A rental firm that supplies survey and inspection crews needs a fixed-wing drone that takes off and lands upright: a quadplane, with four lift rotors and a separate propeller for cruise. Its sites have no runway and no mains supply, so cruise runs on petrol. Crews change weekly. Units are rigged in a hurry, set down hard on stony ground, left in summer sun and sent out again the next morning. Wrong assembly must be difficult, and damaged parts must come off without rebuilding the aircraft.

Customers bring their own sensor heads, which bolt down by four M5 screws on 60 × 110 mm and look straight down. Losing the radio link, the control supply or one tail servo must still end in a controlled landing.

The maker is a light-aircraft and machinery firm with machining, sheet, wood and plastics shops. Its suppliers cover castings, composites, mouldings, printed parts, extrusions, springs and electronics.

| Target | Value |
|---|---|
| Volume | 100 a year |
| Take-off mass | 37 kg at most |
| Mass without payload and fuel | 23 kg at most |
| Payload, with 6 kg of fuel | 8 kg |
| Sensor room (length × width × height) | 170 × 140 × 200 mm |
| Clear view downward | 45 mm across |
| Endurance at 110 km/h with 3 kg of payload | 4 h |
| Hover per flight | 4 min |
| Flight load | 3 g |
| Level touchdown at full mass | 2 m/s |
| Span | 3.7 m at most |
| Longest packed piece | 1.8 m |
| Rigging | two people, 20 min, hex keys only |
| Air temperature | −10 to 40 °C |
| Selling price without sensor | EUR 30,000 |

## Design

**Two flights, two power plants**

At 37 kg each lift rotor carries 37 × 9.81 / 4 = 91 N. With a large rotor that takes about 3.5 N m at 3,600 rpm, or 1.3 kW, so hover needs 5.3 kW at the shafts. Cruise needs far less. With a lift-to-drag ratio of 9, drag is 40 N; at 30.6 m/s and 60 % propeller efficiency that is 2 kW. An engine big enough to hover would idle through the survey and need shafts to four corners. I therefore lift on batteries and cruise on a bought 70 cc petrol twin of 5 kW.

The rotors are 29 inch. Hover draws about 145 A from two 8 Ah packs side by side, so 80 % of 16 Ah lasts 5.3 minutes. Rotors of 22 inch would draw about 190 A and last 4.0 minutes, with nothing in hand.

**Keeping wing, rotors and propeller apart**

A tractor engine would blow exhaust past the sensor and take the nose, where I want the batteries for balance. The propeller goes behind the pod, so the tail needs two booms. They run at 588 mm from the centre line, which leaves at least 588 − 368 − 164 = 56 mm between rotor disc and pod. The discs stop about 12 mm ahead of the wing's nose in plan, and the rear ones pass about 40 mm above its trailing edge.

A tailplane with two fins would have three surfaces. Two panels in an inverted V do the same work and tie the boom ends together.

The span is 3.30 m, with about 0.95 m² of wing. At 110 km/h and full mass that asks for a lift coefficient of 363 / (572 × 0.95) = 0.67. Two half wings would also pack within 1.8 m, but their centre joint would see 320 N × 1.01 m = 323 N m at 3 g, measured from the pod's bolts. Joints at 630 mm see 320 × 0.45 = 144 N m, so the wing has a centre piece and two outer panels. The joiner, a 30 × 0.8 mm carbon tube, works at 144,000 / 522 = 276 MPa. It slides 300 mm into a 33 × 1.3 mm spar, which sees about 330 MPa beside the pod. Both are rolled with three quarters of their fibres lengthwise, which should bear about 600 MPa, and with thin cloth on both faces against splitting. Ribs ring the spar at both ends of that lap.

Each boom is a 40 × 1 mm tube of the same kind. A rotor load of 170 N, a little over the motor's peak, bends it with 86 N m at the foremost hole under the wing, about 110 MPa nominal there; the peak at the hole's edge has yet to be worked out. At 90 GPa the rotor end tilts by 0.7 degrees. A 30 mm tube would tilt by 1.7, too much beside the 8 degrees that I lean the rotors for yaw. The pinch screws of the brackets and the tail feet get 1 N m only, since full torque could crush the carbon. For the feet, the crews' 3 mm hex key is one that slips at 1 N m.

**What the price allows**

Carbon laminate would be lighter. It also needs moulds and hand hours for every shell, and at EUR 30,000 I can't carry them. The pod halves and hatch are vacuum-formed ASA, which stands sunlight; injection moulds over a metre long would never pay at 100 a year. Wing and tail skins are laser-cut ASA sheet bent hot over a form, so they curve one way only. The wing skin is 0.5 mm on a rigid foam liner of 4 or 5 mm. Stiffening it with solid ASA instead would cost 2 kg for each added millimetre over 1.9 m².

Frames, trays and most wing ribs are laser-cut plywood, slotted or threaded together and bonded. Fittings with odd shapes (hinge ribs, wing tips, tail feet, pads) are sintered PA12 and need no tool. Spars and sleeves are sawn tube. For the booms, the joiners and the spars of wing and tail it is bought carbon, 1.3 kg in all where 7075 would weigh 2.3. The motor brackets and saddles carry thrust through threads and bores, so they are milled aluminium. The 8-litre tank is rotomoulded HDPE.

**Coming down hard**

A touchdown at 2 m/s brings ½ × 37 × 2² = 74 J, with the rotors still carrying the weight. A stiff leg that gave 10 mm would push back with 7.4 kN, about 20 g. Each pair of legs is therefore one spring bow of 6 mm 7075 sheet, with nylon shoes that slide outward. At 270 N a foot the bow starts at 243 MPa between its clamps. I estimate 380 MPa and 130 mm of sink at full spread, which leaves the propeller 330 mm above the ground. A stone that holds a shoe stiffens the bow; I must still calculate that load. Four M5 bolts release a bow. They clamp on aluminium sleeves, so no nylon or wood lies in the preload.

**Axes**

- Lift rotors: direct drive by bought outrunners, 3.5 N m rated and 6 peak. At the peak each gives 91 × 6 / 3.5 = 156 N, and four give 1.7 times the weight. 156 N is far below the static rating of a 6900 bearing, about 1,270 N, and each motor has two. For yaw, thrust has an arm of 588 × sin 8° = 82 mm and drag one of about 3,500 / 91 = 38. Front left and rear right turn clockwise, so the two add up to 120 mm; the other hands would leave 44. I'll judge yaw in the first hover.
- Pusher: 2 kW at 5,000 rpm is 3.8 N m, against 7 rated.
- Ailerons: at a hinge coefficient of 0.4 the moment is 0.4 × 572 × 0.049 × 0.072 = 0.8 N m; the servo gives 2 continuously through a one-to-one linkage.
- Ruddervators: about 0.14 N m each against 0.7. Each tail panel has two, with a servo each, so three still work if one fails.
- Throttle: the same thin servo through a rod.

**Petrol, current and careless hands**

The tank stands under the wing near the balance point. A film wall, sponge seal and grommets part its bay from the electronics ahead; drains and flank inlets air its bay. Filling and vent tubes end above the petrol, and a valve in the feed stops siphoning. The filling valve, within 100 mm of a silencer at 350 °C, must move.

Each lift pack has a 150 A fuse and a contactor. A stop button and an arming key sit in the right flank. They can only be reached between or under the front rotors, so a stop outside the discs must be added. A back-up rail from both packs feeds the autopilot and holds the contactors, so hover outlasts the control supply.

Leads to the rotors and control surfaces run inside wing, booms and tail, but for short stretches at the lift motors' brackets. Panel and tail plugs mate as the joint closes. A pin lets each boom fit its own side only. Eight M6 thumb screws hold wing and booms, latches hold the panels, and two M4 screws pinch each tail foot.

**Building and servicing**

Frames and trays are slotted together with the avionics on them, then the pod halves are bonded round them. Legs, tank, engine and batteries follow. The wing's ribs and foam are threaded on its spars, most of them before the skin goes on. Booms are completed with their motors before they meet the wing. In service the hatch opens on two latches, and the tank lifts out once the wing is off. The packs slide back by up to 135 mm to balance a payload.

**Check**

- Mass without payload and fuel: missed by 3.6 kg. The pieces add up to about 25.4 kg, and leads and hoses to 1.2 more. This is what ASA and aluminium cost, even with the long tubes in carbon. It stays open: shells and fittings must get lighter, or the buyer allow 26.6 kg.
- Take-off mass of 37 kg: met by loading to the limit, which leaves about 10.4 kg for payload and fuel.
- 8 kg with 6 kg of fuel: missed. 8 kg leaves 2.4 kg of fuel; a full tank leaves 4.4 kg of payload. Would the buyer fly 8 kg for 2.4 / 1.2 = 2 h at most, or pay more for laminated shells, which win back only part of the rest?
- Sensor room: met, 190 × 160 × 240 mm with 12 mm corners, and the bolt pattern is in the tray. View: met, 54 mm.
- Endurance: to be tested. At 0.6 kg/kWh cruise burns 1.2 kg/h, so about 5 h.
- Hover: to be tested; 5.3 minutes worked.
- 3 g and 2 m/s: to be tested. The bows, while their shoes slide, and the wing's carbon tubes hold on paper, while a wing with its joints has yet to be loaded to 3 g; I expect the bows to yield from about 120 J, or 2.5 m/s. If the rotors stop before the feet touch, the weight adds about 363 × 0.13 = 47 J, and 2 m/s already reaches that, so thrust must stay on until they settle, or the sheet must be thicker.
- Span: met, 3.30 m. Packed length: met, 1.61 m for a boom with its rotors turned across.
- Rigging time, temperature (also in a pod parked in the sun) and landing after a single failure: to be tested. Rigging takes no tool but hex keys.
- Wrong assembly: missed at the lift rotors, which fit any motor in either hand. Their screw patterns must differ.
- Damaged parts: legs, booms, wing, tail and engine come off; the bonded pod halves need a repair method.
- No mains: open for hover. Its 145 × 4 / 60 = 9.7 Ah can't come from the engine's generator, so spare packs or a field charger must be added.
- Volume: every process suits 100 a year.
- Price: not costed; it must be before release. Formed and bent ASA, laser-cut plywood, tool-free nylon and bought power units serve it.

Two more weak spots remain. The balance point lies ahead of the rotors' middle, so a front motor hovers at about 3.7 N m, slightly over its rating; it must be a stronger one, or the balance point must move aft. And a lift rotor lost in hover can't be replaced by the other three. The aircraft would fall on whoever is below, so before release its manual must keep everyone off the ground under the whole hover, and off a margin round it as wide as the highest hover, until the rotors stand still.

design.py (build123d, millimetres) builds the pieces and their assembly, and ends with product, the parts list, where each made piece names the folder of its shop programs. Its other words: bodies: what moves as one, the first standing still; joins: how the copies of a body hold; joints: a tree, each at 0 in the pose drawn; loops: pins that close a linkage; cables: drawn only; order: each copy with the way it comes from, and how far; show: about six seconds of the product at work; yearly: how many are made in a year; spec: the ratings, loads, sizes and flows of such a product; drives: what moves each axis; tools: tool points with their payload; balances: it walks, flies, swims or balances. Part 1 of 5:

FILE: design.py
import functools
import math
from bisect import bisect
from itertools import accumulate

from build123d import *

# x points aft from the middle between the rotors, y to the right wing, z up from the feet.

GLUE = 0.1  # bond line
PLY = 4  # ribs, trays and rings
PILOT = {2.2: 1.7, 2.9: 2.2}  # holes for self-tapping screws
CLEAR = {2.2: 2.5, 2.9: 3.3, 3: 3.4, 4: 4.5, 5: 5.5, 6: 6.6}  # clearance holes

# Pod. Rows: x, half width, belly, back, fullness of the section, draft of the back.
POD_MID = 790  # widest line and thrust line
POD_WALL, HATCH_WALL, POD_SEAM = 1.2, 0.9, 0.16  # as formed; the bond line between the halves
POD_DRAFT = 3
POD_ROWS = [(-799, 5, 781, 797, 2.4, 0), (-795, 17, 757, 810, 2.5, 0), (-784, 32, 724, 829, 2.6, 0), (-760, 53, 674, 863, 2.7, 0), (-700, 88, 594, 938, 2.9, 0),
            (-600, 129, 549, 1029, 3.2, 0), (-480, 157, 547, 1096, 3.3, 0), (-370, 164, 551, 1116, 3.4, 0), (-280, 159, 554, 1106, 3.5, 0), (-200, 151, 556, 1082, 3.6, 0),
            (-80, 141, 558, 1040, 3.7, 0), (100, 129, 562, 997, 3.5, 3), (200, 119, 583, 965, 3.2, 3), (300, 107, 637, 942, 3.4, 3), (420, 88, 712, 916, 4.4, 3)]
SEAM_NOSE, SEAM_ANGLE, SEAM_GAP = (-800, 0, 795), 19, 0.3  # the hatch seam climbs from the nose to the wing
HOOD_CUT, HOOD_RADII = [(397, 960), (397, 897), (286, 840), (286, 590)], (30, 12)  # the rear edge: a hood over the engine
COAMING_DROP, COAMING_END, COAMING_W, HATCH_FRAME_W, SEAL = 1.8, 668, 15, 13, 3
TONGUE_AT, TONGUE_REACH, TONGUE_W, TONGUE_T, TONGUE_PLAY = 30, 10, 24, 5, 0.7  # unlatched, the hatch squeezes its soft seal by 0.3 only
PITOT, STATIC_PORT, AIR_HOSE = (-797, -10, 776), (-420, 700), 4  # a flush port in the nose, and x and z of one in each flank
SWITCHES, SWITCH_PITCH = (-615, 648), 50  # x and z of the stop button and the arming key in the right flank
SWITCH_PANEL, SWITCH_WELL, SWITCH_WINDOW, SWITCH_FLOOR, SWITCH_D = (112, 58), (92, 40, 9), (86, 38), 3, 22
BAY_X, BAY_Z, BAY_R = (-268, -66), 591, 12  # the payload's opening in the belly
DRAINS, DRAIN_D = [(-48, 14), (106, 48)], 10  # petrol and its vapour leave by the lowest corners of the tank's bay and the one behind it
AIR_INLETS_X, AIR_INLETS_Z = (-10, 10, 30), 925  # air comes into the tank's bay through each flank, under the wing
VENT, VENT_D, VENT_L = (184, 22, 562), 12, 44  # the tank breathes under the belly, well ahead of the silencers and below them

# Frames: front face and thickness; trays: top face, width at the front and at the back unless they reach the shell, thickness
NOSE_FORMER, FRONT_FRAME, WING_FRAME, REAR_FRAME, FIREWALL = (-730, 4), (-350, 6), (-61, 6), (92, 6), (264, 6)
BATTERY_TRAY, AVIONICS_TRAY, SILL, LEG_DECK_END = (725, PLY), (854, 260, 250, PLY), (604, 6), (197, 0)
TANK_FLOOR, REAR_TRAY, COMPASS_TRAY = (588, 160, 160, PLY), (690, 124, 124, PLY), (895, 124, 124, PLY)
TAB, TAB_Y, TAB_PLAY, WINDOW_CORNER = 30, 45, 0.25, 20
BAY, PAYLOAD_X = (190, 160), -167  # the sill's opening: a payload may be so long and wide, and 240 high
PAYLOAD_TRAY, PAYLOAD_SCREWS, PAYLOAD_HOLES, PAYLOAD_STRAPS = (SILL[0] - SILL[1], 224, 200, 6), (144, 184), (60, 110), (100, 148)
GLASS, GLASS_Z, BOSS_FLOOR = (60, 2), 562, 5  # a camera's window in the belly hatch
TEE_NUT, TEE_HOLE = (8, 7, 17, 1), 8.2  # M5, bonded: barrel, height, flange, sheet
BLOCK, BLOCK_SCREWS = (20, 30, 17), (9.5, -11)  # threaded blocks under the wing
TANK, TANK_R, TANK_WALL, TANK_X = (138, 184, 345), 20, 1.8, 16  # 8 litres; it lifts out through the wing's bed
NECK, NECK_X, NECK_BORE = (44, 12), 20, 25
NIPPLES_Y, NIPPLE_Z, NIPPLE_L, STOPPER_DEPTH = (-8, 0, 8), 6, 26, 10  # feed, filling, vent
NIPPLE, BARB, HOSE_CLIP, HOSE_D = (4, 3, 10), (4.8, 3), (6.3, 0.5, 4), 5  # for petrol hose of bore 3: diameter, bore, length; crest, length; diameter, band, width
SIPHON_VALVE = (8, 18, 8)  # opens at 3.5 kPa, where a full tank gives a loose hose 2.5 at most: diameter, length, stem
# The wing frame is shut between tank and electrics: its windows, the notch for the wing's leads, the ports for the engine's
BAY_WINDOWS, NOTCH, BAY_PORTS = [(226, 624, 806), (164, 760, 840), (164, 864, 912)], (76, 936, 1000), {"engine": (98, 888), "generator": (-98, 822)}
VAPOUR_WALL, VAPOUR_LAP, NOTCH_SLIT = 0.3, 7, 0.5
POWER_LANES, SERVO_LANE, LOOM_LANE, NOTCH_LEVELS = (6.5, 11.5, 16.5, 21.5), 2, 28, (944, 956)  # y of the wing's leads in the notch; z of power and signals
STRAP, STRAP_SLOT = (20, 1.2), (24, 4.5)
# Twelve-cell 8 Ah lift packs, on edge. They stand against the nose former with no payload and go back by up to three slots with one
PACK, PACK_X, SLOTS_X = (190, 65, 76), -630, range(-680, -450, 45)
STRAPS_X = SLOTS_X[0:3:2]

# A level touchdown at 2 m/s and 37 kg, 74 J, lowers the pod by 130 at most, at under 3 g and 380 MPa
LEG, LEG_BEND = (38, 31, 6), 48  # width at the top and at the foot, thickness; inside radius, the least that the rolls give
LEG_Z, LEG_SPLAY, LEG_TRACK, LEG_RAKE = 540, 17.3, 460, 2.75
LEGS_X = (-310, 138)
LEG_EARS = (44, 14)  # they centre a bow in its pad, which needs no hole in it
SHOE_R, SHOE_DEPTH = 4.3, 14
LEG_BOLTS, LEG_CLAMP, LEG_SLEEVE = (25, 25), (62, 15, 6), (8, 1.2)  # the bolts draw each clamp down on two sleeves
CLAMP_LINER, CLAMP_SQUEEZE = 3, 0.5  # rubber between clamp and bow
PAD, PAD_WALL, PAD_SKIRT, PAD_CHEEK, PAD_RELIEF = (64, 70), 1.8, 1, 4, 5  # outside the clamps the seat falls away from the flexing bow by this angle
DECK_WEB, LIMBER = (3, 12, 150), (38, 585, 7)  # a web shuts the box under the leg deck: thickness, sole, width; y, z and diameter of the holes that let petrol by

# Aerofoils: corners of the inside of the skin in percent of the chord, each with its bend radius. Stations: span, nose, chord.
SKIN, WING_SKIN, EDGE_CUT = 0.8, 0.5, 0.6  # the sheets end so far short of a sharp trailing edge, where adhesive closes them
LINER, OUTER_LINER = (5, 70), (4, 80)  # rigid foam bonded inside the wing's skin, so that it stays smooth to 3 g: thickness, end ahead of the trailing edge
WING_Z = 972  # the flat underside
WING_FOIL = [(10.8, 0, 84), (-5.9, 6.6, 15), (5.4, 16, 40), (14.6, 18.9, 106), (29.8, 19.5, 224), (54, 15.8, 406)]
JOINT_Y, JOINT_GAP = 630, 0.3
CENTRE = ((-JOINT_Y, -145, 315), (JOINT_Y, -145, 315))
PANEL = ((JOINT_Y + JOINT_GAP, -145, 315), (1520, -118, 255))
TIP_ROWS = [(1520, -118, 137, 1), (1550, -112, 136, 0.97), (1577, -100, 135, 0.9), (1600, -82, 134, 0.8), (1619, -57, 133, 0.66), (1633, -27, 133, 0.51),
            (1642, 5, 132, 0.36), (1648, 40, 132, 0.2), (1650, 72, 131, 0.07)]  # span, nose, trailing edge, share of the thickness
TIP_WALLS, SPIGOT = [(1, 8, 0.6), (1.1, 9, 1.5), (1.2, 11, 2.3), (1.5, 15, 3.3), (1.9, 22, 5.5), (2.6, 34, 10)], 16  # each row's wall, solid edge and solid nose
SPAR, SPAR_SLEEVE, JOINER, ENGAGED = (-72, 25), (33, 1.3), (30, 0.8), 300  # x and height; tubes as diameter and wall
REAR_SPAR, REAR_SLEEVE, WING_PIN, PIN_ENGAGED = (56, 15), (14, 0.8), (12, 1), 80
CABLE_WAY, SIGNAL_WAY, CABLE_WAY_D, CABLE_HOLE = (-22.5, 24), (27, 22), 30, (30, 70)
LINER_RIB_Y, OUTER_RIBS_Y, BOOM_RIB = 328, (1020, 1245), 6
POD_BOLTS_X, POD_BOLTS_Y, BOOM_BOLTS_X = (-45, 108), 67, (0, 76)
SLEEVE = (10, 1.5)  # square crush sleeves between doubled ribs
THUMB_HEAD, THUMB_LENGTHS = (13, 16), (75, 48)
WING_LATCH, WING_LATCH_X = (31, 24, 18, 0.5, 0), -10  # housing, keeper, width, half gap, radius of the back
HATCH_LATCH, HATCH_LATCH_X = (70, 48, 22, 4.5, 520), -303
LATCH_H, LATCH_END = 6, 6
AILERON = (790, 680, 10.2, 4.5)  # start, length, inside radius of the nose, cove
AILERON_LINK, AILERON_SPAR = (85, 70), (20, 0.5)  # servo axis ahead of the hinge and link plane along it
SERVO_HATCH, SERVO_OPENING, SERVO_HATCH_Y = (82, 78, 1.6), (60, 58), 50

# Booms and lift units
BOOM, BOOM_Y, BOOM_Z, BOOM_X = (40, 1), 588, 900, (-578, 1030)
BOOM_PORT, PORT_LINING = 16, 1.4  # cable holes
# Plugs over each boom, an XT90 for each lift unit and a DE-9 for the pulses: places; length, width and depth of a socket, its flange, the plug's length
POWER_PLUGS_X, POWER_PLUG, SIGNAL_PLUG_X, SIGNAL_PLUG = (-42, -19), (21, 10.5, 16, (22.5, 22), 16), 30, (19, 11, 8, (30.8, 12.5), 24)
PLUG_PITCH, XT90_CUPS, XT90_SCREWS = 10.9, (6, 6), 16.4  # XT90: its poles; their solder cups' diameter and length; the flange's screws
DE9_SHELL, DE9_CUPS, DE9_SCREWS = (19.3, 10.7, 4.5), (15.1, 6, 8.5), 25  # DE-9 behind its flange: shell, insulator with solder cups; the flange's screws
CARRIER_W, CARRIER_T, CARRIER_TONGUE, CARRIER_SLOT = 24, 6, 8, (18, 7)  # plates under the wing that these sockets are screwed to
ROUND_PLUG, PLUG_FLANGE, PLUG_SEAT = (20, 11, 14), 1.5, 10  # connector to a panel or the tail: diameter, the socket's length, the plug's; the tail foot's wall
PLUG_BACK, PLUG_TAIL, PLUG_EARS, PLUG_SCREWS = PLY + JOINT_GAP, 14, (36, 7), 29  # the plug's flange bears so far from the socket; diameter behind it; its ears and screws
PLUG_BUSH, PLUG_FLOAT = (3.4, 5.4, 0.4), 0.5  # the plug floats on two bushes, so that the tubes take the loads: diameter, collar, its thickness
BULLET, BULLET_PITCH, PHASE_Z = (6.8, 14, 9), 7.2, 5  # sleeved 5.5 mm contacts in the speed controllers: diameter, length, depth
BOOM_KEY, BOOM_KEY_Y = (3, 10), 7.2  # a pin outboard of the rear screw: a boom fits its own side only
SADDLE = (12, 45, 20)  # thickness, ring, neck
PYLON_X, PYLON_W, PYLON_WALL = (-125, 150), 34, 1.2
UNIT_X, ESC_X, MOTOR_LEAN, MOTOR_SHIFT = 546, 463, 8, 3  # a motor stands off its plate's middle, so that a driver passes the rings to its screws
RING, RING_W, LUG_W, SLIT, PLATE_T, WINDOW_R = 48, 7, 16, 2, 5, 5.2
BLEND, PLATE_STOCK, BRACKET_BORE = 10.5, 5, BOOM[0] + 0.1
LIGHTENING = (38, 16.5, 31)  # a slot along the motor's bracket: width, height, middle
MOTOR_BRACKET = ((-28.5, 0, 28.5), 49, 45, MOTOR_LEAN)  # rings, plate above and lugs below the boom's axis, lean
ESC_BRACKET = ((-13.5, 13.5), 31, 39, 0)
MOTOR_D, MOTOR_H, MOTOR_PCD, MOTOR_SHAFT = 70, 88, 42, 10
PHASE_X, PHASE_HOLE, PHASE_BORE = -19.5, 12, 9  # the leads leave a motor downward
ROTOR_HUB, ROTOR_PCD, ROTOR_SEAT, ROTOR_PLATE = (54, 14), 23, 93, (32, 2)
ROTOR_ANGLES = (139, 41, 155, 22)  # front left, front right, rear left, rear right
ROTOR_BLADE = [(8, 26, 0, 12, 0), (42, 34, 17, 11, 0), (75, 50, 29, 9, -2), (115, 68, 31, 8, -3), (160, 79, 30, 7, -2), (210, 68, 26, 6, 4),
               (260, 46, 21, 4.5, 11), (310, 32, 15, 3, 16), (350, 22, 10, 2.2, 19), (368, 14, 8, 1.6, 20)]  # radius, chord, angle, thickness, rise; steeper than the nominal pitch
ESC, ESC_SCREWS_Y, ESC_FLOOR = (70, 44, 42), 17.5, 5

# Tail, along each panel from the boom's axis
TAIL_SLOPE, TAIL_KNEE, KNEE_R = 50, 860, 22
TAIL_FOIL = [(36.3, -9.5, 188), (7.3, -6.2, 28), (-3.4, 0, 3.6), (7.3, 6.2, 28), (36.3, 9.5, 188)]
TAIL = ((28, 935, 153), (842, 899, 110))
TAIL_SPAR, TAIL_SPAR_AT, TAIL_SPAR_ENDS = (10, 0.8), 17, (22, 846)
RUDDER = (70, 740, 5.1, 3.2)  # both ruddervators of a panel
RUDDER_SPAR, TAIL_CABLE_X = (10, 0.5), -19
BLISTERS, BLISTER, BLISTER_HOLE = ((969, 347), (951, 668)), (52, 66, 8), (46, 58)
FOOT_D, FOOT_X, FOOT_LOCK_X, LOCK_D = 45, (915, 1112), 1005, 4.2
FOOT_PINCH_X, FOOT_PINCH_Z, FOOT_LUG, FOOT_SLIT = (932, 968), -24.5, (12, 20, 3), (2.5, 72)  # two screws close a slit under each foot: a lug's length, width and nut pocket; the slit
LAP, APEX_SCREWS_X = 16, (919, 972)
FOOT_POCKET, APEX_POCKET = (48, 17, 51), (40, 11, 47)  # length, width and middle behind the nose
HINGE_RIB, END_RIB, END_PLAY, HINGE_PIN, WEB = 6, 4, 0.5, (3, 16), 2
PIN_BORE, PIN_BOSS = (3.24, 10.5), (8, 7)  # a hinge pin lies between the floor of this bore in the surface and a screw in this boss on the fixed rib
PIN_SEAT = 2.95  # reamed in the nylon, so that the pins sit without play
RIB_RIM, RIB_WEB = 3, 2  # the wing's hinge ribs are pocketed
HALF_RUDDER, MIDDLE_PIN = (RUDDER[0], (RUDDER[1] - HINGE_RIB) / 2 - END_PLAY, *RUDDER[2:]), 26  # each has a servo of its own
HORN_W, BLISTER_POST = 16, (6.6, 4.5, 3)  # a post's diameter, counterbore and floor

# Servos: length, width, height, output axis from the near end
STANDARD_SERVO, THIN_SERVO = (40.4, 20, 36.7, 10.1), (30, 10, 35, 7.5)
EARS, EAR_HOLES, EAR_Z, EAR_T = 54.5, (49.5, 10), -10, 2.5
TAB_REACH, TAB_T = 3.5, 1.5
SPLINE, ARM, ARM_T, LINK_PLANE = 5.9, 19, 3, 8  # 25-tooth spline; every arm and horn has the same length
BALL_D, BALL_W, LINK_L, LINK_THREAD = 7, 5, 16, 8

# Engine: cylinders' x; the rest from there
ENGINE_X, ENGINE_BACK, ENGINE_HOLES, ENGINE_HALF = 405, -53, (70, 80), 106
CASE_HALF, BACK_PLATE, EXHAUST = 36, 6, (10.5, 27)  # the port lies so far out along a cylinder and below it
DRUM, DRUM_X, PUSHER_X = 88, (92, 124), 136
PUSHER_HUB, PUSHER_PCD, PUSHER_ANGLE, PUSHER_WASHER = (48, 24), 29, 21, 4
PUSHER_BLADE = [(10, 34, 12, 19, 0), (50, 33, 30, 16, 0), (90, 36, 34, 11, 0), (140, 37, 27.5, 8, 0), (200, 33, 20, 6, 0), (270, 26, 15, 4.5, 0), (330, 17, 12.5, 3, 0)]
ISOLATOR, ISOLATOR_PLATE, STANDOFF_FLATS, STANDOFF_CHAMFER, STANDOFF_THREAD = (20, 15, 18), 2, 10, 1, 20
THROTTLE_X, THROTTLE_Y, THROTTLE_SERVO_Z, MOUNT_T, CARB_MOUTH = 322, 50, 715, 4, 30

# Boards: size and place on the avionics tray
POWER_BOARD, SIGNAL_BOARD, BOARD_T, BOARD_EDGE, BOARD_CORNER, BOARD_LIFT, BOARD_STUD = (130, 110, -272, -70), (110, 76, -282, 86), 1.6, 5, 3, 8, 10
PLUGS_X, PLUGS_Y, PLUG_H = 52, (-34.5, -11.5, 34.5, 11.5), 24  # the power board's outlets, in the order of the lift units
FUSE_X, FUSE_PITCH, FUSE_TAB, FUSE_BODY = -5, 30, (42, 12, 0.8), (16, 12, 8)  # a MIDI fuse ahead of each
TERMINAL, TERMINAL_HOLE, SPRING_WASHER = (10, 5, 7), 7.1, (9.2, 1.8, 1.2)  # the fuses' M5 terminals: diameter, height, spigot; DIN 127: diameter, width, thickness
# Bought boxes: size and middle
AUTOPILOT, RADIO, RECEIVER, LOGIC_CONVERTER = (94, 44, 24, -135, 25), (64, 40, 18, -118, 95), (46, 26, 14, -110, -100), (44, 24, 10, -250, 10)
AVIONICS_PACK, AVIONICS_FUSE, RECTIFIER = (135, 18, 44, -590, 91), (30, 14, 12, -318, 34), (80, 26, 56, -590, -88)
MAIN_FUSE, CONTACTOR, UNIT_EAR = (64, 34, 22, -478, 118), (76, 48, 22, -396, 118), (10, 24, 3)  # one of each for each pack, bolted down by two ears: reach, width, thickness
SATELLITE, SATELLITES = (54, 15), [(-190, 92, AVIONICS_TRAY[0]), (130, 0, COMPASS_TRAY[0])]
AIR_SENSOR, AIR_SENSOR_Z, AERIAL, AERIAL_AT, PAYLOAD_SOCKET = (22, 18, 10), 785, (150, 10, 6), (126, 755), (22, 16, 12, -300, 75)
IGNITION, IGNITION_Z, IGNITION_EAR = (24, 62, 40), 885, (10, 16, 2.5)
PACK_D, POWER_D, PHASE_D, CHARGER_D, LOOM_D, SIGNAL_D, CORE_D = 8, 4.5, 3.5, 3, 5, 2, 1.2  # leads: 16 mm2, 12, 14 and 16 AWG, nine cores, a few thin ones, 24 AWG

ON = (Align.CENTER, Align.CENTER, Align.MIN)
UNDER = (Align.CENTER, Align.CENTER, Align.MAX)


def sin(angle):
    return math.sin(math.radians(angle))


def cos(angle):
    return math.cos(math.radians(angle))


def tan(angle):
    return math.tan(math.radians(angle))


def back(frame):
    return frame[0] + frame[1]


def twin(part):
    """The same piece for the other side."""
    with BuildPart() as other:
        add(part)
        mirror(about=Plane.XZ, mode=Mode.REPLACE)
    return other.part


def rounded_path(points, radii):
    """Lines through the points, with an arc at each inner corner."""
    points = [Vector(p) for p in points]
    edges, at = [], points[0]
    for a, p, b, r in zip(points, points[1:], points[2:], radii):
        u, v = (p - a).normalized(), (b - p).normalized()
        reach = r * tan(u.get_angle(v) / 2)
        edges += [Edge.make_line(at, p - u * reach), Edge.make_tangent_arc(p - u * reach, u, p + v * reach)]
        at = p + v * reach
    return edges + [Edge.make_line(at, points[-1])]


def closed(edges, *corners):
    """A face from a path, shut by straight lines through further corners."""
    points = [edges[-1] @ 1, *corners, edges[0] @ 0]
    return Face(Wire([*edges, *(Edge.make_line(a, b) for a, b in zip(points, points[1:]))]))


def make_tube(size, length):
    with BuildPart() as tube:
        Cylinder(size[0] / 2, length, align=ON)
        Cylinder(size[0] / 2 - size[1], length, align=ON, mode=Mode.SUBTRACT)
    return tube.part


# ---------------------------------------------------------------- pod

SEAM = Plane(origin=SEAM_NOSE, x_dir=(cos(SEAM_ANGLE), 0, sin(SEAM_ANGLE)), z_dir=(-sin(SEAM_ANGLE), 0, cos(SEAM_ANGLE)))


def even(rows, count):
    """Rows at steps that grow evenly from the nose, on curves that pass through the given ones and never overshoot."""
    steps = [math.hypot(b[0] - a[0], max(abs(v - u) for u, v in zip(a[1:], b[1:]))) for a, b in zip(rows, rows[1:])]
    rates = [[(v - u) / h for u, v in zip(a, b)] for a, b, h in zip(rows, rows[1:], steps)]
    slopes = [rates[0], *([2 * p * q / (p + q) if p * q > 0 else 0 for p, q in zip(a, b)] for a, b in zip(rates, rates[1:])), rates[-1]]
    out = []
    for i in range(count):
        s, k = (0.3 * i / (count - 1) + 0.7 * (i / (count - 1)) ** 2) * sum(steps), 0
        while k < len(steps) - 1 and s > steps[k]:
            s, k = s - steps[k], k + 1
        t, h = s / steps[k], steps[k]
        out.append([(1 + 2 * t) * (1 - t) ** 2 * a + t * (1 - t) ** 2 * h * p + t * t * (3 - 2 * t) * b + t * t * (t - 1) * h * q
                    for a, b, p, q in zip(rows[k], rows[k + 1], slopes[k], slopes[k + 1])])
    return out


def flank(x, half, belly, top, fullness, draft):
    """The right half of a pod section, from the back to the belly: points at even steps, each with the way along the curve."""
    fine = []
    for k in range(401):
        out = sin(k * 0.45) ** (2 / fullness) if 0 < k < 400 else 0
        high = top - POD_MID - tan(draft) * half * out if k < 200 else belly - POD_MID + tan(POD_DRAFT) * half * out
        fine.append(Vector(x, half * out, POD_MID + high * abs(cos(k * 0.45)) ** (2 / fullness)))
    run = [0, *accumulate((b - a).length for a, b in zip(fine, fine[1:]))]
    spots = [(bisect(run, s := run[-1] * k / 16) - 1, s) for k in range(1, 16)]
    between = [(fine[i] + (way := (fine[i + 1] - fine[i]).normalized()) * (s - run[i]), way) for i, s in spots]
    return [(fine[0], Vector(0, cos(draft), -sin(draft))), *between, (fine[-1], Vector(0, -cos(POD_DRAFT), -sin(POD_DRAFT)))]


@functools.cache
def pod_flanks():
    return [flank(*row) for row in even(POD_ROWS, 26)]


@functools.cache
def pod_body(inset=0.0):
    """The pod's outer form, or what lies so far inside it."""
    flanks, sections = pod_flanks(), []
    for fore, here, aft in zip([flanks[0], *flanks], flanks, [*flanks[1:], flanks[-1]]):
        normals = [Vector(0, -way.Z, way.Y) for _, way in here]
        slopes = [(b - a).dot(normal) / (b.X - a.X) for (a, _), (b, _), normal in zip(fore, aft, normals)]
        shift = slopes[8] / math.hypot(1, slopes[8])
        normals[0], normals[-1] = (Vector(0, 0, 1 / normal.Z) for normal in (normals[0], normals[-1]))  # the ends stay on the centre plane
        points = [p + (Vector(shift, 0, 0) - normal * (math.hypot(1, slope) - slope * shift)) * inset for (p, _), normal, slope in zip(here, normals, slopes)]
        step = sum((b - a).length for a, b in zip(points, points[1:])) / 16
        edge = Edge.make_spline(points, [here[0][1] * step, here[-1][1] * step], parameters=list(range(17)), scale=False)
        sections.append(Wire([edge, edge.mirror(Plane.XZ)]))
    return Solid.make_loft(sections)


def pod_room(wall=POD_WALL):
    """What frames and pads may fill."""
    return pod_body(wall + 2 * GLUE)


def pod_section(plane, wall=POD_WALL):
    """The room's outline in a plane, in that plane's coordinates."""
    return plane.to_local_coords(pod_room(wall).intersect(Face.make_rect(4000, 4000, plane)).faces()[0])


def pod_shell(wall):
    return SEAM.to_local_coords(pod_body()) - SEAM.to_local_coords(pod_body(wall))


def seam_z(x, below=0.0):
    return SEAM_NOSE[2] + (x - SEAM_NOSE[0]) * tan(SEAM_ANGLE) - below / cos(SEAM_ANGLE)


@functools.cache
def flank_point(x, z):
    """Where the right flank lies, and its outward normal."""
    hits = [hit for face in pod_body().faces() for hit in face.find_intersection_points(Axis((x, 0, z), (0, 1, 0)))]
    point, normal = max(hits, key=lambda hit: hit[0].Y)
    return point, normal * math.copysign(1, normal.Y)


def hatch_latch_place():
    """On the right flank, across the seam: x up, z outward."""
    point, normal = flank_point(HATCH_LATCH_X, seam_z(HATCH_LATCH_X))
    return Plane(origin=point + normal * 0.25, x_dir=Vector(0, -normal.Z, normal.Y), z_dir=normal).location * Rot(0, 0.65, 0)


def switch_place():
    """The floor of the switches' well: x aft, z outward."""
    point, normal = flank_point(*SWITCHES)
    return Plane(origin=point - normal * SWITCH_WELL[2], x_dir=Vector(normal.Y, -normal.X, 0), z_dir=normal).location


def latch_holes(size, end):
    """The two screws of the housing (end -1) or of the keeper (end 1)."""
    return [(end * (size[end > 0] - LATCH_END), way * size[2] / 4) for way in (-1, 1)]


def leg_holes(x):
    return [(x + i * LEG_BOLTS[0], j * LEG_BOLTS[1]) for j in (-1, 1) for i in (-1, 1)]


def saddle_cut():
    """Side view of the wing's bed: under its flat side, round its nose, and out through the seam."""
    points, radii = mould_line(WING_FOIL, station(CENTRE, 0), WING_SKIN + 0.4)
    rise = (points[3] - points[2]).normalized()
    return [p + Vector(0, 0, WING_Z + WING_SKIN) for p in (points[0] + Vector(50, 0, 0), points[1], points[2], points[3] + rise * 25)], radii[:2]


def hood_cut():
    return [Vector(x, 0, z) for x, z in HOOD_CUT], HOOD_RADII


def bay_cut(gap=0.0):
    front, rear, top = BAY_X[0] + gap, BAY_X[1] - gap, BAY_Z - gap
    return [Vector(x, 0, z) for x, z in ((front, LEG_Z), (front, top), (rear, top), (rear, LEG_Z))], [BAY_R - gap] * 2


def belly_holes():
    """Upright through the right half: x, y, diameter."""
    return [*[(x, y, TEE_HOLE) for at in LEGS_X for x, y in leg_holes(at) if y > 0], *[(x, y, DRAIN_D) for x, y in DRAINS]]


def flank_holes():
    """Level through each flank: x, z, diameter."""
    return [(*STATIC_PORT, AIR_HOSE), *[(x, AIR_INLETS_Z, DRAIN_D) for x in AIR_INLETS_X]]


@functools.cache
def pod_half():
    """What the two halves have in common, on the right."""
    saddle, hood = rounded_path(*saddle_cut()), rounded_path(*hood_cut())
    cuts = [closed(saddle, Vector((saddle[0] @ 0).X, 0, 1150)), closed(hood, Vector(500, 0, HOOD_CUT[-1][1]), Vector(500, 0, HOOD_CUT[0][1])), closed(rounded_path(*bay_cut()))]
    to_seam = SEAM.location.inverse()
    with BuildPart() as half:
        add(pod_shell(POD_WALL))
        with Locations((-50, POD_SEAM / 2, -SEAM_GAP / 2)):
            Box(1400, 200, 700, align=(Align.MIN, Align.MIN, Align.MAX), mode=Mode.INTERSECT)
        extrude([to_seam * cut for cut in cuts], amount=200, dir=(0, 1, 0), mode=Mode.SUBTRACT)
        for x, y, d in belly_holes():
            with Locations(to_seam * Pos(x, y, LEG_Z)):
                Cylinder(d / 2, 120, mode=Mode.SUBTRACT)
        with Locations(*[to_seam * hatch_latch_place() * Pos(*p) for p in latch_holes(HATCH_LATCH, -1)]):
            Cylinder(CLEAR[2.9] / 2, 30, mode=Mode.SUBTRACT)
        for x, z, d in flank_holes():
            with Locations(to_seam * spanwise(x, z)):
                Cylinder(d / 2, 200, align=ON, mode=Mode.SUBTRACT)
    return half.part


def make_right_pod_half():
    with BuildPart() as half:
        add(pod_half())
        with BuildSketch(SEAM.location.inverse() * spanwise(*SWITCHES)):
            SlotOverall(*SWITCH_WINDOW)
        extrude(amount=200, mode=Mode.SUBTRACT)
        with Locations(SEAM.location.inverse() * Pos(VENT)):
            Cylinder(VENT_D / 2 + GLUE, VENT_L, align=ON, mode=Mode.SUBTRACT)
    return half.part


def make_left_pod_half():
    with BuildPart() as half:
        add(twin(pod_half()))
        with Locations(SEAM.location.inverse() * Location(PITOT, (0, 90, 0))):
            Cylinder(AIR_HOSE / 2, 12, mode=Mode.SUBTRACT)
    return half.part


def switch_spots():
    """The stop button ahead, the arming key behind it."""
    return [(way * SWITCH_PITCH / 2, 0) for way in (-1, 1)]


def make_switch_panel():
    """A well behind the window in the flank"""
    with BuildPart() as panel:
        with BuildSketch(Plane.XY.offset(-SWITCH_FLOOR)):
            SlotOverall(*SWITCH_PANEL)
        extrude(amount=SWITCH_FLOOR + 2 * SWITCH_WELL[2])
        add(Plane(switch_place()).to_local_coords(pod_room()), mode=Mode.INTERSECT)
        with BuildSketch():
            SlotOverall(*SWITCH_WELL[:2])
        extrude(amount=2 * SWITCH_WELL[2], mode=Mode.SUBTRACT)
        with Locations(*switch_spots()):
            Hole(SWITCH_D / 2 + 0.2)
        with Locations((SWITCH_PITCH / 2, SWITCH_D / 2, 0)):
            Box(3.4, 4, 3 * SWITCH_FLOOR, mode=Mode.SUBTRACT)  # for the key switch's lug
    return panel.part


def make_stop_button():
    with BuildPart() as button:
        Cylinder(14.75, 11, align=ON)
        Cylinder(SWITCH_D / 2, 13, align=UNDER)  # M22 x 1.5
        Cylinder(9, 22, align=ON)
        with Locations((0, 0, 20)):
            Cylinder(15, 19, align=ON)
        fillet(button.edges().group_by(Axis.Z)[-1], 9.5)
    return button.part


def make_key_switch():
    with BuildPart() as switch:
        Cylinder(15, 9, align=ON)
        chamfer(switch.edges().group_by(Axis.Z)[-1], 1.5)
        Cylinder(SWITCH_D / 2, 13, align=UNDER)  # M22 x 1.5
        with Locations((0, SWITCH_D / 2 + 0.5, 0)):
            Box(3, 2.4, 1.6, align=UNDER)
        with BuildSketch(Plane.XZ):  # the key
            with Locations((0, 16)):
                Rectangle(8, 16)
            with Locations((0, 32)):
                RectangleRounded(24, 20, 7)
        extrude(amount=1, both=True)
    return switch.part


def make_switch_nut():
    with BuildPart() as nut:
        Cylinder(14.5, 6, align=UNDER)
        with PolarLocations(14.5, 12):
            Cylinder(1.4, 6, align=UNDER, mode=Mode.SUBTRACT)
        Hole(SWITCH_D / 2)
    return nut.part


def make_contact_blocks(count):
    with BuildPart() as contacts:
        with Locations((0, 0, -13)):
            Box(29.5, 29.5, 6, align=UNDER)
            with GridLocations(10, 0, count, 1):
                Box(9.7, 38, 34, align=UNDER)
    return contacts.part


def payload_screws():
    return [(i * PAYLOAD_SCREWS[0] / 2, j * PAYLOAD_SCREWS[1] / 2) for i in (-1, 1) for j in (-1, 1)]


def make_belly_hatch():
    """Closes the payload's opening flush and carries its tray on four posts"""
    here, under_tray = Pos(-PAYLOAD_X, 0, 0), PAYLOAD_TRAY[0] - PAYLOAD_TRAY[3]
    with BuildPart() as hatch:
        extrude(here * closed(rounded_path(*bay_cut(SEAM_GAP))), amount=200, dir=(0, 1, 0), both=True)
        with Locations(*[(*p, under_tray) for p in payload_screws()]):
            Cylinder(7, 40, align=UNDER)
        add(here * pod_body(), mode=Mode.INTERSECT)
        with BuildPart(mode=Mode.SUBTRACT):
            add(here * pod_body(POD_WALL))
            with Locations(*[(*p, under_tray) for p in payload_screws()]):
                Cylinder(7, 40, align=UNDER, mode=Mode.SUBTRACT)
            with Locations((0, 0, GLASS_Z + GLASS[1])):
                Cylinder(GLASS[0] / 2 + 3, 40, align=UNDER, mode=Mode.SUBTRACT)
        with Locations(*[(*p, under_tray - BOSS_FLOOR) for p in payload_screws()]):
            Cylinder(4.75, 40, align=UNDER, mode=Mode.SUBTRACT)
            Hole(CLEAR[5] / 2)
        with Locations((0, 0, GLASS_Z)):
            Cylinder(GLASS[0] / 2 + 2 * GLUE, 10, align=ON, mode=Mode.SUBTRACT)
            Hole(GLASS[0] / 2 - 3)
    return hatch.part


def make_glass():
    with BuildPart() as glass:
        Cylinder(GLASS[0] / 2, GLASS[1], align=ON)
    return glass.part


def make_hatch():
    with BuildPart() as hatch:
        add(pod_shell(HATCH_WALL))
        split(bisect_by=Plane.XY.offset(SEAM_GAP / 2))
        with Locations(*[SEAM.location.inverse() * at * Pos(*p) for at in both(hatch_latch_place()) for p in latch_holes(HATCH_LATCH, 1)]):
            Cylinder(CLEAR[2.9] / 2, 30, mode=Mode.SUBTRACT)
    return hatch.part


@functools.cache
def seam_ring(height, width, inset=0, wall=POD_WALL):
    """A flat ring inside the seam, from the nose to just ahead of the wing."""
    outline = pod_section(SEAM.offset(height), wall)
    box = outline.bounding_box()

    def inside(by, start):
        length = box.max.X - by - start
        shape = outline.transform_geometry(Matrix([[length / box.size.X, 0, 0, start - box.min.X * length / box.size.X], [0, 1 - by / box.max.Y, 0, 0], [0, 0, 1, 0]]))
        return shape & Face.make_rect(2 * (COAMING_END - by), 500)

    return (inside(inset, box.min.X + 2 * inset) - inside(inset + width, TONGUE_AT)).faces()[0] if inset else (outline & Face.make_rect(2 * COAMING_END, 500)).faces()[0] - inside(width, TONGUE_AT)


def make_coaming():
    with BuildPart() as ring:
        extrude(seam_ring(-COAMING_DROP, COAMING_W), amount=PLY, dir=(0, 0, 1))
    return ring.part


def make_hatch_seal():
    with BuildPart() as seal:
        extrude(seam_ring(-COAMING_DROP, 8, 5), amount=SEAL, dir=(0, 0, 1))
    return seal.part


def make_hatch_frame():
    with BuildPart() as ring:
        extrude(seam_ring(SEAM_GAP + PLY, HATCH_FRAME_W, wall=HATCH_WALL), amount=PLY, dir=(0, 0, 1))
    return ring.part


def make_hatch_tongue():
    """Bonded on the hatch frame's nose; it hooks under the coaming"""
    top, low, heel = SEAM_GAP + PLY, -COAMING_DROP - PLY - TONGUE_PLAY, 4 + TONGUE_T
    with BuildPart() as tongue:
        with BuildSketch(Plane.XZ):
            Polygon((-9, top), (-9, top + TONGUE_T), (heel, top + TONGUE_T), (heel, low - TONGUE_T), (-TONGUE_REACH, low - TONGUE_T), (-TONGUE_REACH, low - 1.5),
                    (-TONGUE_REACH + 4, low), (4, low), (4, top), align=None)
        extrude(amount=TONGUE_W / 2, both=True)
    return tongue.part


def flank_pad(end, wall):
    """Takes a latch's screws behind the skin"""
    holes = latch_holes(HATCH_LATCH, end)
    with BuildPart() as pad:
        with Locations((holes[0][0], 0, 0)):
            Box(24, HATCH_LATCH[2] + 8, 15, align=UNDER)
        add(Plane(hatch_latch_place()).to_local_coords(pod_room(wall)), mode=Mode.INTERSECT)
        with Locations(*holes):
            Hole(PILOT[2.9] / 2)
    return pad.part


@functools.cache
def make_right_pod_pad():
    return flank_pad(-1, POD_WALL)


@functools.cache
def make_right_hatch_pad():
    return flank_pad(1, HATCH_WALL)


def make_left_pod_pad():
    return twin(make_right_pod_pad())


def make_left_hatch_pad():
    return twin(make_right_hatch_pad())


def pod_frame(frame, top, trays, windows, holes=(), wall=POD_WALL):
    """A plywood frame across the pod: slots for the trays' tabs, windows as (width, from z, to z), holes as (y, z, d)"""
    outline = pod_section(Plane.YZ.offset(frame[0] if frame[0] < FRONT_FRAME[0] else back(frame)), wall)
    with BuildPart() as plate:
        with BuildSketch(Plane.YZ):
            add(outline)
            with Locations((0, top)):
                Rectangle(400, 400, align=(Align.CENTER, Align.MIN), mode=Mode.SUBTRACT)
            for level, *_, thickness in trays:
                with Locations(*[(way * TAB_Y, level - thickness / 2) for way in (-1, 1)]):
                    Rectangle(TAB + TAB_PLAY, thickness + TAB_PLAY, mode=Mode.SUBTRACT)
            for width, low, high in windows:
                with Locations((0, (low + high) / 2)):
                    RectangleRounded(width, high - low, min(WINDOW_CORNER, width / 2 - 1, (high - low) / 2 - 1), mode=Mode.SUBTRACT)
            for y, z, d in holes:
                with Locations((y, z)):
                    Circle(d / 2, mode=Mode.SUBTRACT)
        extrude(amount=frame[1])
    return plate.part


def block_holes():
    return [(side * POD_BOLTS_Y + way * BLOCK_SCREWS[0], WING_Z + BLOCK_SCREWS[1], CLEAR[4]) for side in (-1, 1) for way in (-1, 1)]


def engine_holes():
    return [(i * ENGINE_HOLES[0] / 2, POD_MID + j * ENGINE_HOLES[1] / 2) for i in (-1, 1) for j in (-1, 1)]


def make_nose_former():
    """Cut closer than the other frames, since the shell tapers away behind its front edge."""
    return pod_frame(NOSE_FORMER, seam_z(NOSE_FORMER[0], COAMING_DROP + PLY + GLUE), [BATTERY_TRAY], [(76, 660, 709), (90, 737, 764)], wall=POD_WALL - 1.5 * GLUE)


def make_front_frame():
    return pod_frame(FRONT_FRAME, seam_z(FRONT_FRAME[0], COAMING_DROP + PLY + GLUE), [BATTERY_TRAY, AVIONICS_TRAY, SILL], [(256, 622, 709), (284, 737, 840), (280, 864, 1000)])


def make_wing_frame():
    """Open at the top, so that the wing's leads come away with it once they are unplugged from the boards."""
    holes = [*block_holes(), *[(y, z, PORT_D) for y, z in BAY_PORTS.values()]]
    return pod_frame(WING_FRAME, WING_Z - 0.4, [AVIONICS_TRAY, SILL, TANK_FLOOR], [*BAY_WINDOWS, NOTCH], holes)


def make_vapour_wall():
    """Bonded over the wing frame's windows, on the tank's side"""
    with BuildPart() as wall:
        with BuildSketch(Plane.YZ):
            for width, low, high in (BAY_WINDOWS[0], (*BAY_WINDOWS[1][:2], BAY_WINDOWS[2][2])):
                with Locations((0, (low + high) / 2)):
                    RectangleRounded(width + 2 * VAPOUR_LAP, high - low + 2 * VAPOUR_LAP, WINDOW_CORNER + VAPOUR_LAP)
        extrude(amount=VAPOUR_WALL)
    return wall.part


def make_notch_seal():
    """Fills the wing frame's notch round the leads, which are pressed in through its slits"""
    (width, low, high), (power, signals) = NOTCH, NOTCH_LEVELS
    with BuildPart() as seal:
        with BuildSketch(Plane.YZ):
            with Locations((0, (low + high) / 2)):
                RectangleRounded(width, high - low, WINDOW_CORNER)
            with Locations((0, WING_Z)):
                Rectangle(width, high - low, align=(Align.CENTER, Align.MIN), mode=Mode.SUBTRACT)
            with Locations((0, power)):
                SlotOverall(2 * POWER_LANES[-1] + POWER_D, POWER_D, mode=Mode.SUBTRACT)
            with Locations((0, signals)):
                SlotOverall(2 * SERVO_LANE + 3 * CORE_D, 3 * CORE_D, mode=Mode.SUBTRACT)
                with GridLocations(2 * LOOM_LANE, 0, 2, 1):
                    Circle(LOOM_D / 2, mode=Mode.SUBTRACT)
            with Locations((0, power), (-LOOM_LANE, signals), (LOOM_LANE, signals)):
                Rectangle(NOTCH_SLIT, high - low, align=(Align.CENTER, Align.MIN), mode=Mode.SUBTRACT)
        extrude(amount=WING_FRAME[1])
    return seal.part


def make_rear_frame():
    return pod_frame(REAR_FRAME, WING_Z - 0.4, [TANK_FLOOR, SILL, REAR_TRAY, COMPASS_TRAY], [(180, 628, 674), (212, 702, 877), (76, 926, 1000)], block_holes())


FIREWALL_PORTS = {"fuel": (-46, 790), "ignition": (-55, 868), "servo": (-20, 708), "generator": (12, 842), "filler": (0, 655)}
PORT_D, GROMMET_BORE, FILLER_THREAD = 12, 6, 16


def ignition_holes():
    return [(way * (IGNITION[1] + IGNITION_EAR[0]) / 2, IGNITION_Z - 6) for way in (-1, 1)]


def make_firewall():
    """Shut but for its grommets, and sealed with epoxy paint against petrol and oil."""
    holes = [*[(y, z, CLEAR[6]) for y, z in engine_holes()], *[(y, z, PORT_D) for y, z in FIREWALL_PORTS.values()], *[(y, z, PILOT[2.9]) for y, z in ignition_holes()]]
    return pod_frame(FIREWALL, 1100, [REAR_TRAY, COMPASS_TRAY], [], holes)


def make_grommet():  # for the firewall and the wing frame, which are equally thick
    with BuildPart() as grommet:
        Cylinder(PORT_D / 2 + 0.25, FIREWALL[1], align=ON)
        Cylinder(PORT_D / 2 + 2.5, 2, align=UNDER)
        with Locations((0, 0, FIREWALL[1])):
            Cone(PORT_D / 2 + 1, PORT_D / 2 - 0.5, 2, align=ON)  # a lip behind the wall
        Hole(GROMMET_BORE / 2)
    return grommet.part


def hose_nipple(length=NIPPLE[2]):
    """Along z, with a barb at its tip"""
    with BuildPart() as nipple:
        Cylinder(NIPPLE[0] / 2, length - BARB[1], align=ON)
        with Locations((0, 0, length)):
            Cone(BARB[0] / 2, NIPPLE[0] / 2 - 0.2, BARB[1], align=UNDER)
    return nipple.part


def make_hose_clip():
    """A spring band that squeezes the hose behind a barb"""
    d, band, width = HOSE_CLIP
    with BuildPart() as clip:
        add(make_tube((d, band), width))
        with PolarLocations(d / 2 + 2 * band, 2, 160, 80):
            Box(5 * band, band, width, align=ON)  # ears for the pliers
    return clip.part


def make_filler_valve():
    with BuildPart() as valve:
        with BuildSketch():
            RegularPolygon(8, 6, major_radius=False)
        extrude(amount=6)
        Cylinder(PORT_D / 2, FILLER_THREAD, align=UNDER)  # M12 x 1
        with Locations(Location((0, 0, -FILLER_THREAD), (180, 0, 0))):
            add(hose_nipple())
        Hole(NIPPLE[1] / 2)
    return valve.part


def make_filler_nut():
    with BuildPart() as nut:
        with BuildSketch():
            RegularPolygon(8.5, 6, major_radius=False)
            Circle(PORT_D / 2, mode=Mode.SUBTRACT)
        extrude(amount=4)
    return nut.part


def make_vent_valve():
    """A ball shuts it when the aircraft lies on its back"""
    with BuildPart() as valve:
        Cylinder(VENT_D / 2, VENT_L, align=ON)
        chamfer(valve.edges().filter_by(GeomType.CIRCLE), 1)
        with Locations((0, 0, VENT_L)):
            add(hose_nipple())
        Hole(NIPPLE[1] / 2)
    return valve.part


def make_siphon_valve():
    """Hangs under the stopper, in the feed: only the carburettor's pump opens it"""
    d, length, stem = SIPHON_VALVE
    with BuildPart() as valve:
        Cylinder(d / 2, length, align=UNDER)
        chamfer(valve.edges().filter_by(GeomType.CIRCLE), 1)
        Cylinder(NIPPLE[0] / 2, stem, align=ON)
        with Locations(Location((0, 0, -length), (180, 0, 0))):
            add(hose_nipple())
        Hole(NIPPLE[1] / 2)
    return valve.part


def floor_openings(windows, holes):
    """Windows as (x, y, length, width), holes as (x, y, d)."""
    with BuildSketch() as openings:
        for x, y, length, width in windows:
            with Locations((x, y)):
                RectangleRounded(length, width, min(12, width / 3, length / 3))
        for x, y, d in holes:
            with Locations((x, y)):
                Circle(d / 2)
    return openings.sketch


def tray(size, front, rear, windows=(), holes=()):
    """A plywood floor with two tabs in each of its frames"""
    start, end = back(front), rear[0]
    with BuildPart() as plate:
        with BuildSketch():
            if len(size) > 2:
                Polygon((start, -size[1] / 2), (end, -size[2] / 2), (end, size[2] / 2), (start, size[1] / 2), align=None)
            else:
                add(pod_section(Plane.XY.offset(size[0] - size[1])))
                with Locations(((start + end) / 2, 0)):
                    Rectangle(end - start, 400, mode=Mode.INTERSECT)
            with Locations(*[((front[0] + back(rear)) / 2, way * TAB_Y) for way in (-1, 1)]):
                Rectangle(back(rear) - front[0], TAB)
            add(floor_openings(windows, holes), mode=Mode.SUBTRACT)
        extrude(amount=-size[-1])
    return plate.part


def board_holes(board):
    return [(i * (board[0] / 2 - BOARD_EDGE), j * (board[1] / 2 - BOARD_EDGE)) for i in (-1, 1) for j in (-1, 1)]


def standoff_spots():
    return [(board[2] + x, board[3] + y) for board in (POWER_BOARD, SIGNAL_BOARD) for x, y in board_holes(board)]


def strap_slots(xs, y, width):
    return [(x, y + way * (width + STRAP_SLOT[1]) / 2, *STRAP_SLOT) for x in xs for way in (-1, 1)]


def unit_holes(size):
    return [(0, way * (size[1] + UNIT_EAR[0]) / 2) for way in (-1, 1)]


def unit_bolts():
    """Through the battery tray, for both main fuses and both contactors."""
    return [(size[3] + x, side * size[4] + y) for size in (MAIN_FUSE, CONTACTOR) for side in (-1, 1) for x, y in unit_holes(size)]


def make_battery_tray():
    slots = [*strap_slots(SLOTS_X, 0, 2 * PACK[1]), *strap_slots([AVIONICS_PACK[3]], AVIONICS_PACK[4], AVIONICS_PACK[1])]
    windows = [(x, way * y, length, width) for x, y, length, width in ((-636, 31, 152, 46), (-466, 31, 164, 46)) for way in (-1, 1)]
    return tray(BATTERY_TRAY, NOSE_FORMER, FRONT_FRAME, [*slots, *windows, (-367, 0, 16, 40)], [(*p, CLEAR[4]) for p in unit_bolts()])


def make_avionics_tray():
    windows = [(*POWER_BOARD[2:], 102, 84), (*SIGNAL_BOARD[2:], 84, 52), (-135, -42, 120, 66), (-168, -101, 54, 30), (-312, 8, 40, 24), (-205, 25, 28, 56)]
    return tray(AVIONICS_TRAY, FRONT_FRAME, WING_FRAME, windows, [(*p, CLEAR[3]) for p in standoff_spots()])


def tee_nut_spots():
    """Over the front legs' pad, round the payload's opening, over the rear legs' pad."""
    return [*leg_holes(LEGS_X[0]), *[(PAYLOAD_X + x, y) for x, y in payload_screws()], *leg_holes(LEGS_X[1])]


def make_bay_sill():
    """Takes the payload and the front legs' bolts into both frames; bonded to the shell, it carries the belly's pull round the opening."""
    return tray(SILL, FRONT_FRAME, WING_FRAME, [(PAYLOAD_X, 0, *BAY), (LEGS_X[0], -78, 52, 56)], [(*p, TEE_HOLE) for p in tee_nut_spots()[:8]])

def make_leg_deck():
    """With the belly and the rear frame it makes a box over the rear legs."""
    return tray(SILL, REAR_FRAME, LEG_DECK_END, [(LEGS_X[1], 0, 28, 60)], [*[(*p, TEE_HOLE) for p in tee_nut_spots()[8:]], (*VENT[:2], VENT_D + GLUE)])


def make_payload_tray():
    """Goes up into the bay with the payload strapped or bolted on it"""
    half, (front, rear) = BAY[0] / 2, PAYLOAD_TRAY[1:3]
    bolts = [(i * PAYLOAD_HOLES[0] / 2, j * PAYLOAD_HOLES[1] / 2, CLEAR[5]) for i in (-1, 1) for j in (-1, 1)]
    holes = [*bolts, *[(*p, CLEAR[5]) for p in payload_screws()], (0, 0, GLASS[0] + 4)]
    with BuildPart() as plate:
        with BuildSketch() as outline:
            Polygon((-half, -front / 2), (half, -rear / 2), (half, rear / 2), (-half, front / 2), align=None)
            fillet(outline.vertices(), 8)
            windows = [window for way in (-1, 1) for window in ((way * 77, 0, 18, 130), (0, way * 82, 56, 26))]
            add(floor_openings([*strap_slots([way * PAYLOAD_STRAPS[0] / 2 for way in (-1, 1)], 0, PAYLOAD_STRAPS[1]), *windows], holes), mode=Mode.SUBTRACT)
        extrude(amount=-PAYLOAD_TRAY[3])
    return plate.part


def make_tank_floor():
    return tray(TANK_FLOOR, WING_FRAME, REAR_FRAME, [(TANK_X + 33, 0, 56, 120), (TANK_X - 48, 0, 26, 120)])


def make_rear_tray():
    return tray(REAR_TRAY, REAR_FRAME, FIREWALL, [(180, 0, 144, 96)])


def make_compass_tray():
    return tray(COMPASS_TRAY, REAR_FRAME, FIREWALL, [(207, 0, 90, 96)])


def make_wing_block():
    with BuildPart() as block:
        Box(*BLOCK, align=UNDER)
        Hole(3)  # M6
        with Locations(*[Location((0, way * BLOCK_SCREWS[0], BLOCK_SCREWS[1]), (0, 90, 0)) for way in (-1, 1)]):
            Cylinder(2, BLOCK[0], mode=Mode.SUBTRACT)  # M4
    return block.part


def pad_plan():
    """A rib over each edge of the bow and each clamp, and a tube round each sleeve"""
    with BuildSketch() as plan:
        with GridLocations(LEG[0] - PAD_WALL, 0, 2, 1):
            Rectangle(PAD_WALL, 2 * LEG_BOLTS[1])
        with GridLocations(0, 2 * LEG_BOLTS[1], 1, 2):
            Rectangle(2 * LEG_BOLTS[0], PAD_WALL)
        with Locations(*leg_holes(0)):
            Circle(PAD[0] / 2 - LEG_BOLTS[0] - PAD_SKIRT / 2)
            Circle(TEE_HOLE / 2 + GLUE, mode=Mode.SUBTRACT)
    return plan.sketch


def make_belly_pad(x):
    """Bonded under the belly. The bow bears on it from clamp to clamp only, and flexes freely beyond them"""
    seat, corner, height = LEG_BOLTS[1], PAD[0] / 2 - LEG_BOLTS[0], SILL[0] - LEG_Z
    rise = (PAD[1] / 2 - seat) * tan(PAD_RELIEF)
    with BuildPart() as pad:
        with BuildSketch():
            RectangleRounded(*PAD, corner)
            RectangleRounded(PAD[0] - 2 * PAD_SKIRT, PAD[1] - 2 * PAD_SKIRT, corner - PAD_SKIRT, mode=Mode.SUBTRACT)
            add(pad_plan())
        extrude(amount=height)
        with BuildSketch(Plane.XY.offset(-PAD_CHEEK)):
            RectangleRounded(*PAD, corner)
            with Locations(*leg_holes(0)):
                Circle(TEE_HOLE / 2 + GLUE, mode=Mode.SUBTRACT)
        extrude(amount=PAD_CHEEK + PAD_WALL)
        with BuildSketch(Plane.YZ):
            Polygon((-seat, 0), (-PAD[1] / 2, rise), (-PAD[1] / 2, -PAD_CHEEK), (PAD[1] / 2, -PAD_CHEEK), (PAD[1] / 2, rise), (seat, 0), align=None)
        extrude(amount=LEG[0] / 2 + 0.2, both=True, mode=Mode.SUBTRACT)
        with BuildSketch():
            SlotOverall(*[size + 0.4 for size in LEG_EARS])
        extrude(amount=-PAD_CHEEK, mode=Mode.SUBTRACT)
        add(Pos(-x, 0, -LEG_Z) * pod_body(-GLUE), mode=Mode.SUBTRACT)
    return pad.part


def make_nut_pad(x, web=False):
    """Fills the room between the belly and the floor that holds a bow's nuts; its sole is bonded across the seam"""
    height, here = SILL[0] - SILL[1] - LEG_Z, Pos(-x, 0, -LEG_Z)
    with BuildPart() as pad:
        Box(LEG[0] - PAD_WALL, 2 * LEG_BOLTS[1], height, align=ON)
        if web:
            with Locations((PAD[0] / 2, 0)):
                Box(DECK_WEB[1], DECK_WEB[2], height, align=ON)
        add(here * pod_body(POD_WALL + PAD_WALL), mode=Mode.SUBTRACT)
        extrude(pad_plan(), amount=height)
        if web:  # over the belly pad's rear edge, from flank to flank: it takes the moment of a drifting touchdown off the belly
            with Locations((PAD[0] / 2, 0)):
                Box(DECK_WEB[0], DECK_WEB[2], height, align=ON)
        add(here * pod_room(), mode=Mode.INTERSECT)
        if web:
            with Locations(*[(*p, height) for p in leg_holes(0)]):
                Hole(TEE_HOLE / 2 + GLUE)
            with Locations(*[Location((PAD[0] / 2, way * LIMBER[0], LIMBER[1] - LEG_Z), (0, 90, 0)) for way in (-1, 1)]):
                Cylinder(LIMBER[2] / 2, 2 * DECK_WEB[0], mode=Mode.SUBTRACT)
    return pad.part


FOOT_AHEAD = LEG_Z * tan(LEG_RAKE)


def leg_line():
    """A bow's middle line from ahead, its top at z = 0: left end, two corners, right end."""
    drop = LEG_Z - SHOE_R
    corner = LEG_TRACK / 2 - (drop - LEG[2] / 2) * tan(LEG_SPLAY)
    return [Vector(0, y, z) for y, z in ((-LEG_TRACK / 2, -drop), (-corner, -LEG[2] / 2), (corner, -LEG[2] / 2), (LEG_TRACK / 2, -drop))]


def make_leg():
    """Seen from the side it is straight through its bends and in its shoes, and tapered and raked between."""
    top, foot, thickness = LEG
    path = Wire(rounded_path(leg_line(), [LEG_BEND + thickness / 2] * 2))
    rows = [(0, top, 1), (0, top, -LEG_BEND), (-FOOT_AHEAD, foot, SHOE_R + SHOE_DEPTH - LEG_Z), (-FOOT_AHEAD, foot, -LEG_Z)]  # middle, width, z
    with BuildPart() as bow:
        with BuildSketch(Plane(path @ 0, x_dir=(1, 0, 0), z_dir=path % 0)):
            Rectangle(2 * (top + FOOT_AHEAD), thickness)
        sweep(path=path)
        with BuildSketch(Plane.XZ):
            Polygon(*[(x + way * width / 2, z) for way in (-1, 1) for x, width, z in rows[::-way]], align=None)
        extrude(amount=LEG_TRACK, both=True, mode=Mode.INTERSECT)
        with BuildSketch():
            SlotOverall(*LEG_EARS)
        extrude(amount=-thickness)
    return bow.part


def make_leg_foot():
    """A nylon shoe, which slides on the ground as the bow spreads; z runs up the leg"""
    with BuildPart() as foot:
        with BuildSketch(Plane.YZ):
            Circle(SHOE_R)
            Rectangle(2 * SHOE_R, SHOE_DEPTH, align=(Align.CENTER, Align.MIN))
        extrude(amount=(LEG[1] - LEG[2]) / 2 + SHOE_R, both=True)
        Box(LEG[1] + 2 * GLUE, LEG[2] + 2 * GLUE, SHOE_DEPTH, align=ON, mode=Mode.SUBTRACT)
    return foot.part


def make_leg_clamp():
    with BuildPart() as clamp:
        Box(*LEG_CLAMP, align=UNDER)
        with GridLocations(2 * LEG_BOLTS[0], 0, 2, 1):
            Hole(CLEAR[5] / 2)
    return clamp.part


def make_clamp_liner():
    with BuildPart() as liner:
        Box(LEG[0], LEG_CLAMP[1], CLAMP_LINER, align=ON)
    return liner.part


CLAMP_Z = LEG_Z - LEG[2] - CLAMP_LINER + CLAMP_SQUEEZE  # its top face
LEG_SLEEVE_L = SILL[0] + TEE_NUT[3] - TEE_NUT[1] - CLAMP_Z  # from there to the anchor nut's barrel


@functools.cache
def tank_body(inset=0):
    with BuildPart() as body:
        with Locations((0, 0, TANK[2] / 2)):
            Box(*[size - 2 * inset for size in TANK])
        fillet(body.edges(), TANK_R - inset)
        with Locations((NECK_X, 0, TANK[2] - 10)):
            Cylinder(NECK[0] / 2 - inset, NECK[1] + 10 - inset, align=ON)
        fillet(body.edges().group_by(Axis.Z)[-1], 6 - inset)
        fillet([e for e in body.edges().filter_by(GeomType.CIRCLE) if abs(e.radius - NECK[0] / 2 + inset) < 0.01 and abs(e.center().Z - TANK[2] + inset) < 0.01], 2 + inset)
    return body.part


def make_tank():
    with BuildPart() as tank:
        add(tank_body())
        add(tank_body(TANK_WALL), mode=Mode.SUBTRACT)
        with Locations((NECK_X, 0, TANK[2] + NECK[1])):
            Hole(NECK_BORE / 2, 2 * TANK_WALL)
    return tank.part


def make_tank_stopper():
    """Feed, filling and vent tubes in a rubber bung. The last two end above the petrol, so they can't siphon"""
    with BuildPart() as stopper:
        Cylinder(NECK_BORE / 2 + 3, 2 * NIPPLE_Z, align=ON)
        Cylinder(NECK_BORE / 2 + 0.8, TANK_WALL, align=UNDER)  # squeezed in the neck
        with Locations((0, 0, -TANK_WALL)):
            Cone(NECK_BORE / 2 - 0.5, NECK_BORE / 2 + 1.6, STOPPER_DEPTH - TANK_WALL, align=UNDER)  # its bead holds under the wall
        with Locations(*[(0, y, NIPPLE_Z) for y in NIPPLES_Y]):
            add(hose_nipple(NIPPLE_L), rotation=(0, 90, 0))
            Cylinder(NIPPLE[1] / 2, NIPPLE_L, rotation=(0, 90, 0), align=ON, mode=Mode.SUBTRACT)
            Cylinder(NIPPLE[1] / 2, 20, align=UNDER, mode=Mode.SUBTRACT)
    return stopper.part


def make_strap(width, height, radius, foot=None):
    """Taut round a load; foot: the width of a narrower floor under it"""
    with BuildSketch() as inside:
        Rectangle(width, height)
        fillet(inside.vertices().group_by(Axis.Y)[-1], radius)
        if foot:
            with Locations(*[(way * width / 2, -height / 2) for way in (-1, 1)]):
                Polygon(((foot - width) / 2, 0), (0, radius - 2), ((width - foot) / 2, 0), align=None, mode=Mode.SUBTRACT)
    with BuildPart() as strap:
        with BuildSketch(Plane.YZ):
            offset(inside.sketch, STRAP[1])
            add(inside.sketch, mode=Mode.SUBTRACT)
        extrude(amount=STRAP[0] / 2, both=True)
    return strap.part


def make_unit(size, radius=3):
    """The case of a bought battery or electronic unit, with its socket at the rear end"""
    with BuildPart() as unit:
        Box(*size[:3], align=ON)
        fillet(unit.edges().filter_by(Axis.Z), radius)
        chamfer(unit.edges().group_by(Axis.Z)[-1], 1)
        with Locations((size[0] / 2, 0, size[2] / 2)):
            Box(6, size[1] / 2, size[2] / 3, mode=Mode.SUBTRACT)
    return unit.part


def make_bolted_unit(size):
    with BuildPart() as unit:
        add(make_unit(size))
        with BuildSketch():
            RectangleRounded(UNIT_EAR[1], size[1] + 2 * UNIT_EAR[0], 3)
            with Locations(*unit_holes(size)):
                Circle(CLEAR[4] / 2, mode=Mode.SUBTRACT)
        extrude(amount=UNIT_EAR[2])
    return unit.part


def make_ignition():
    with BuildPart() as box:
        add(make_unit(IGNITION))
        with Locations((-IGNITION[0] / 2, 0, ignition_holes()[0][1] - IGNITION_Z + IGNITION[2] / 2)):
            Box(IGNITION_EAR[2], IGNITION[1] + 2 * IGNITION_EAR[0], IGNITION_EAR[1], align=(Align.MIN, Align.CENTER, Align.CENTER))
            with Locations(*[Location((0, y, 0), (0, 90, 0)) for y, _ in ignition_holes()]):
                Hole(CLEAR[2.9] / 2)
    return box.part


def make_satellite_receiver():
    with BuildPart() as puck:
        Cylinder(SATELLITE[0] / 2, SATELLITE[1], align=ON)
        fillet(puck.edges().group_by(Axis.Z)[-1], 5)
    return puck.part
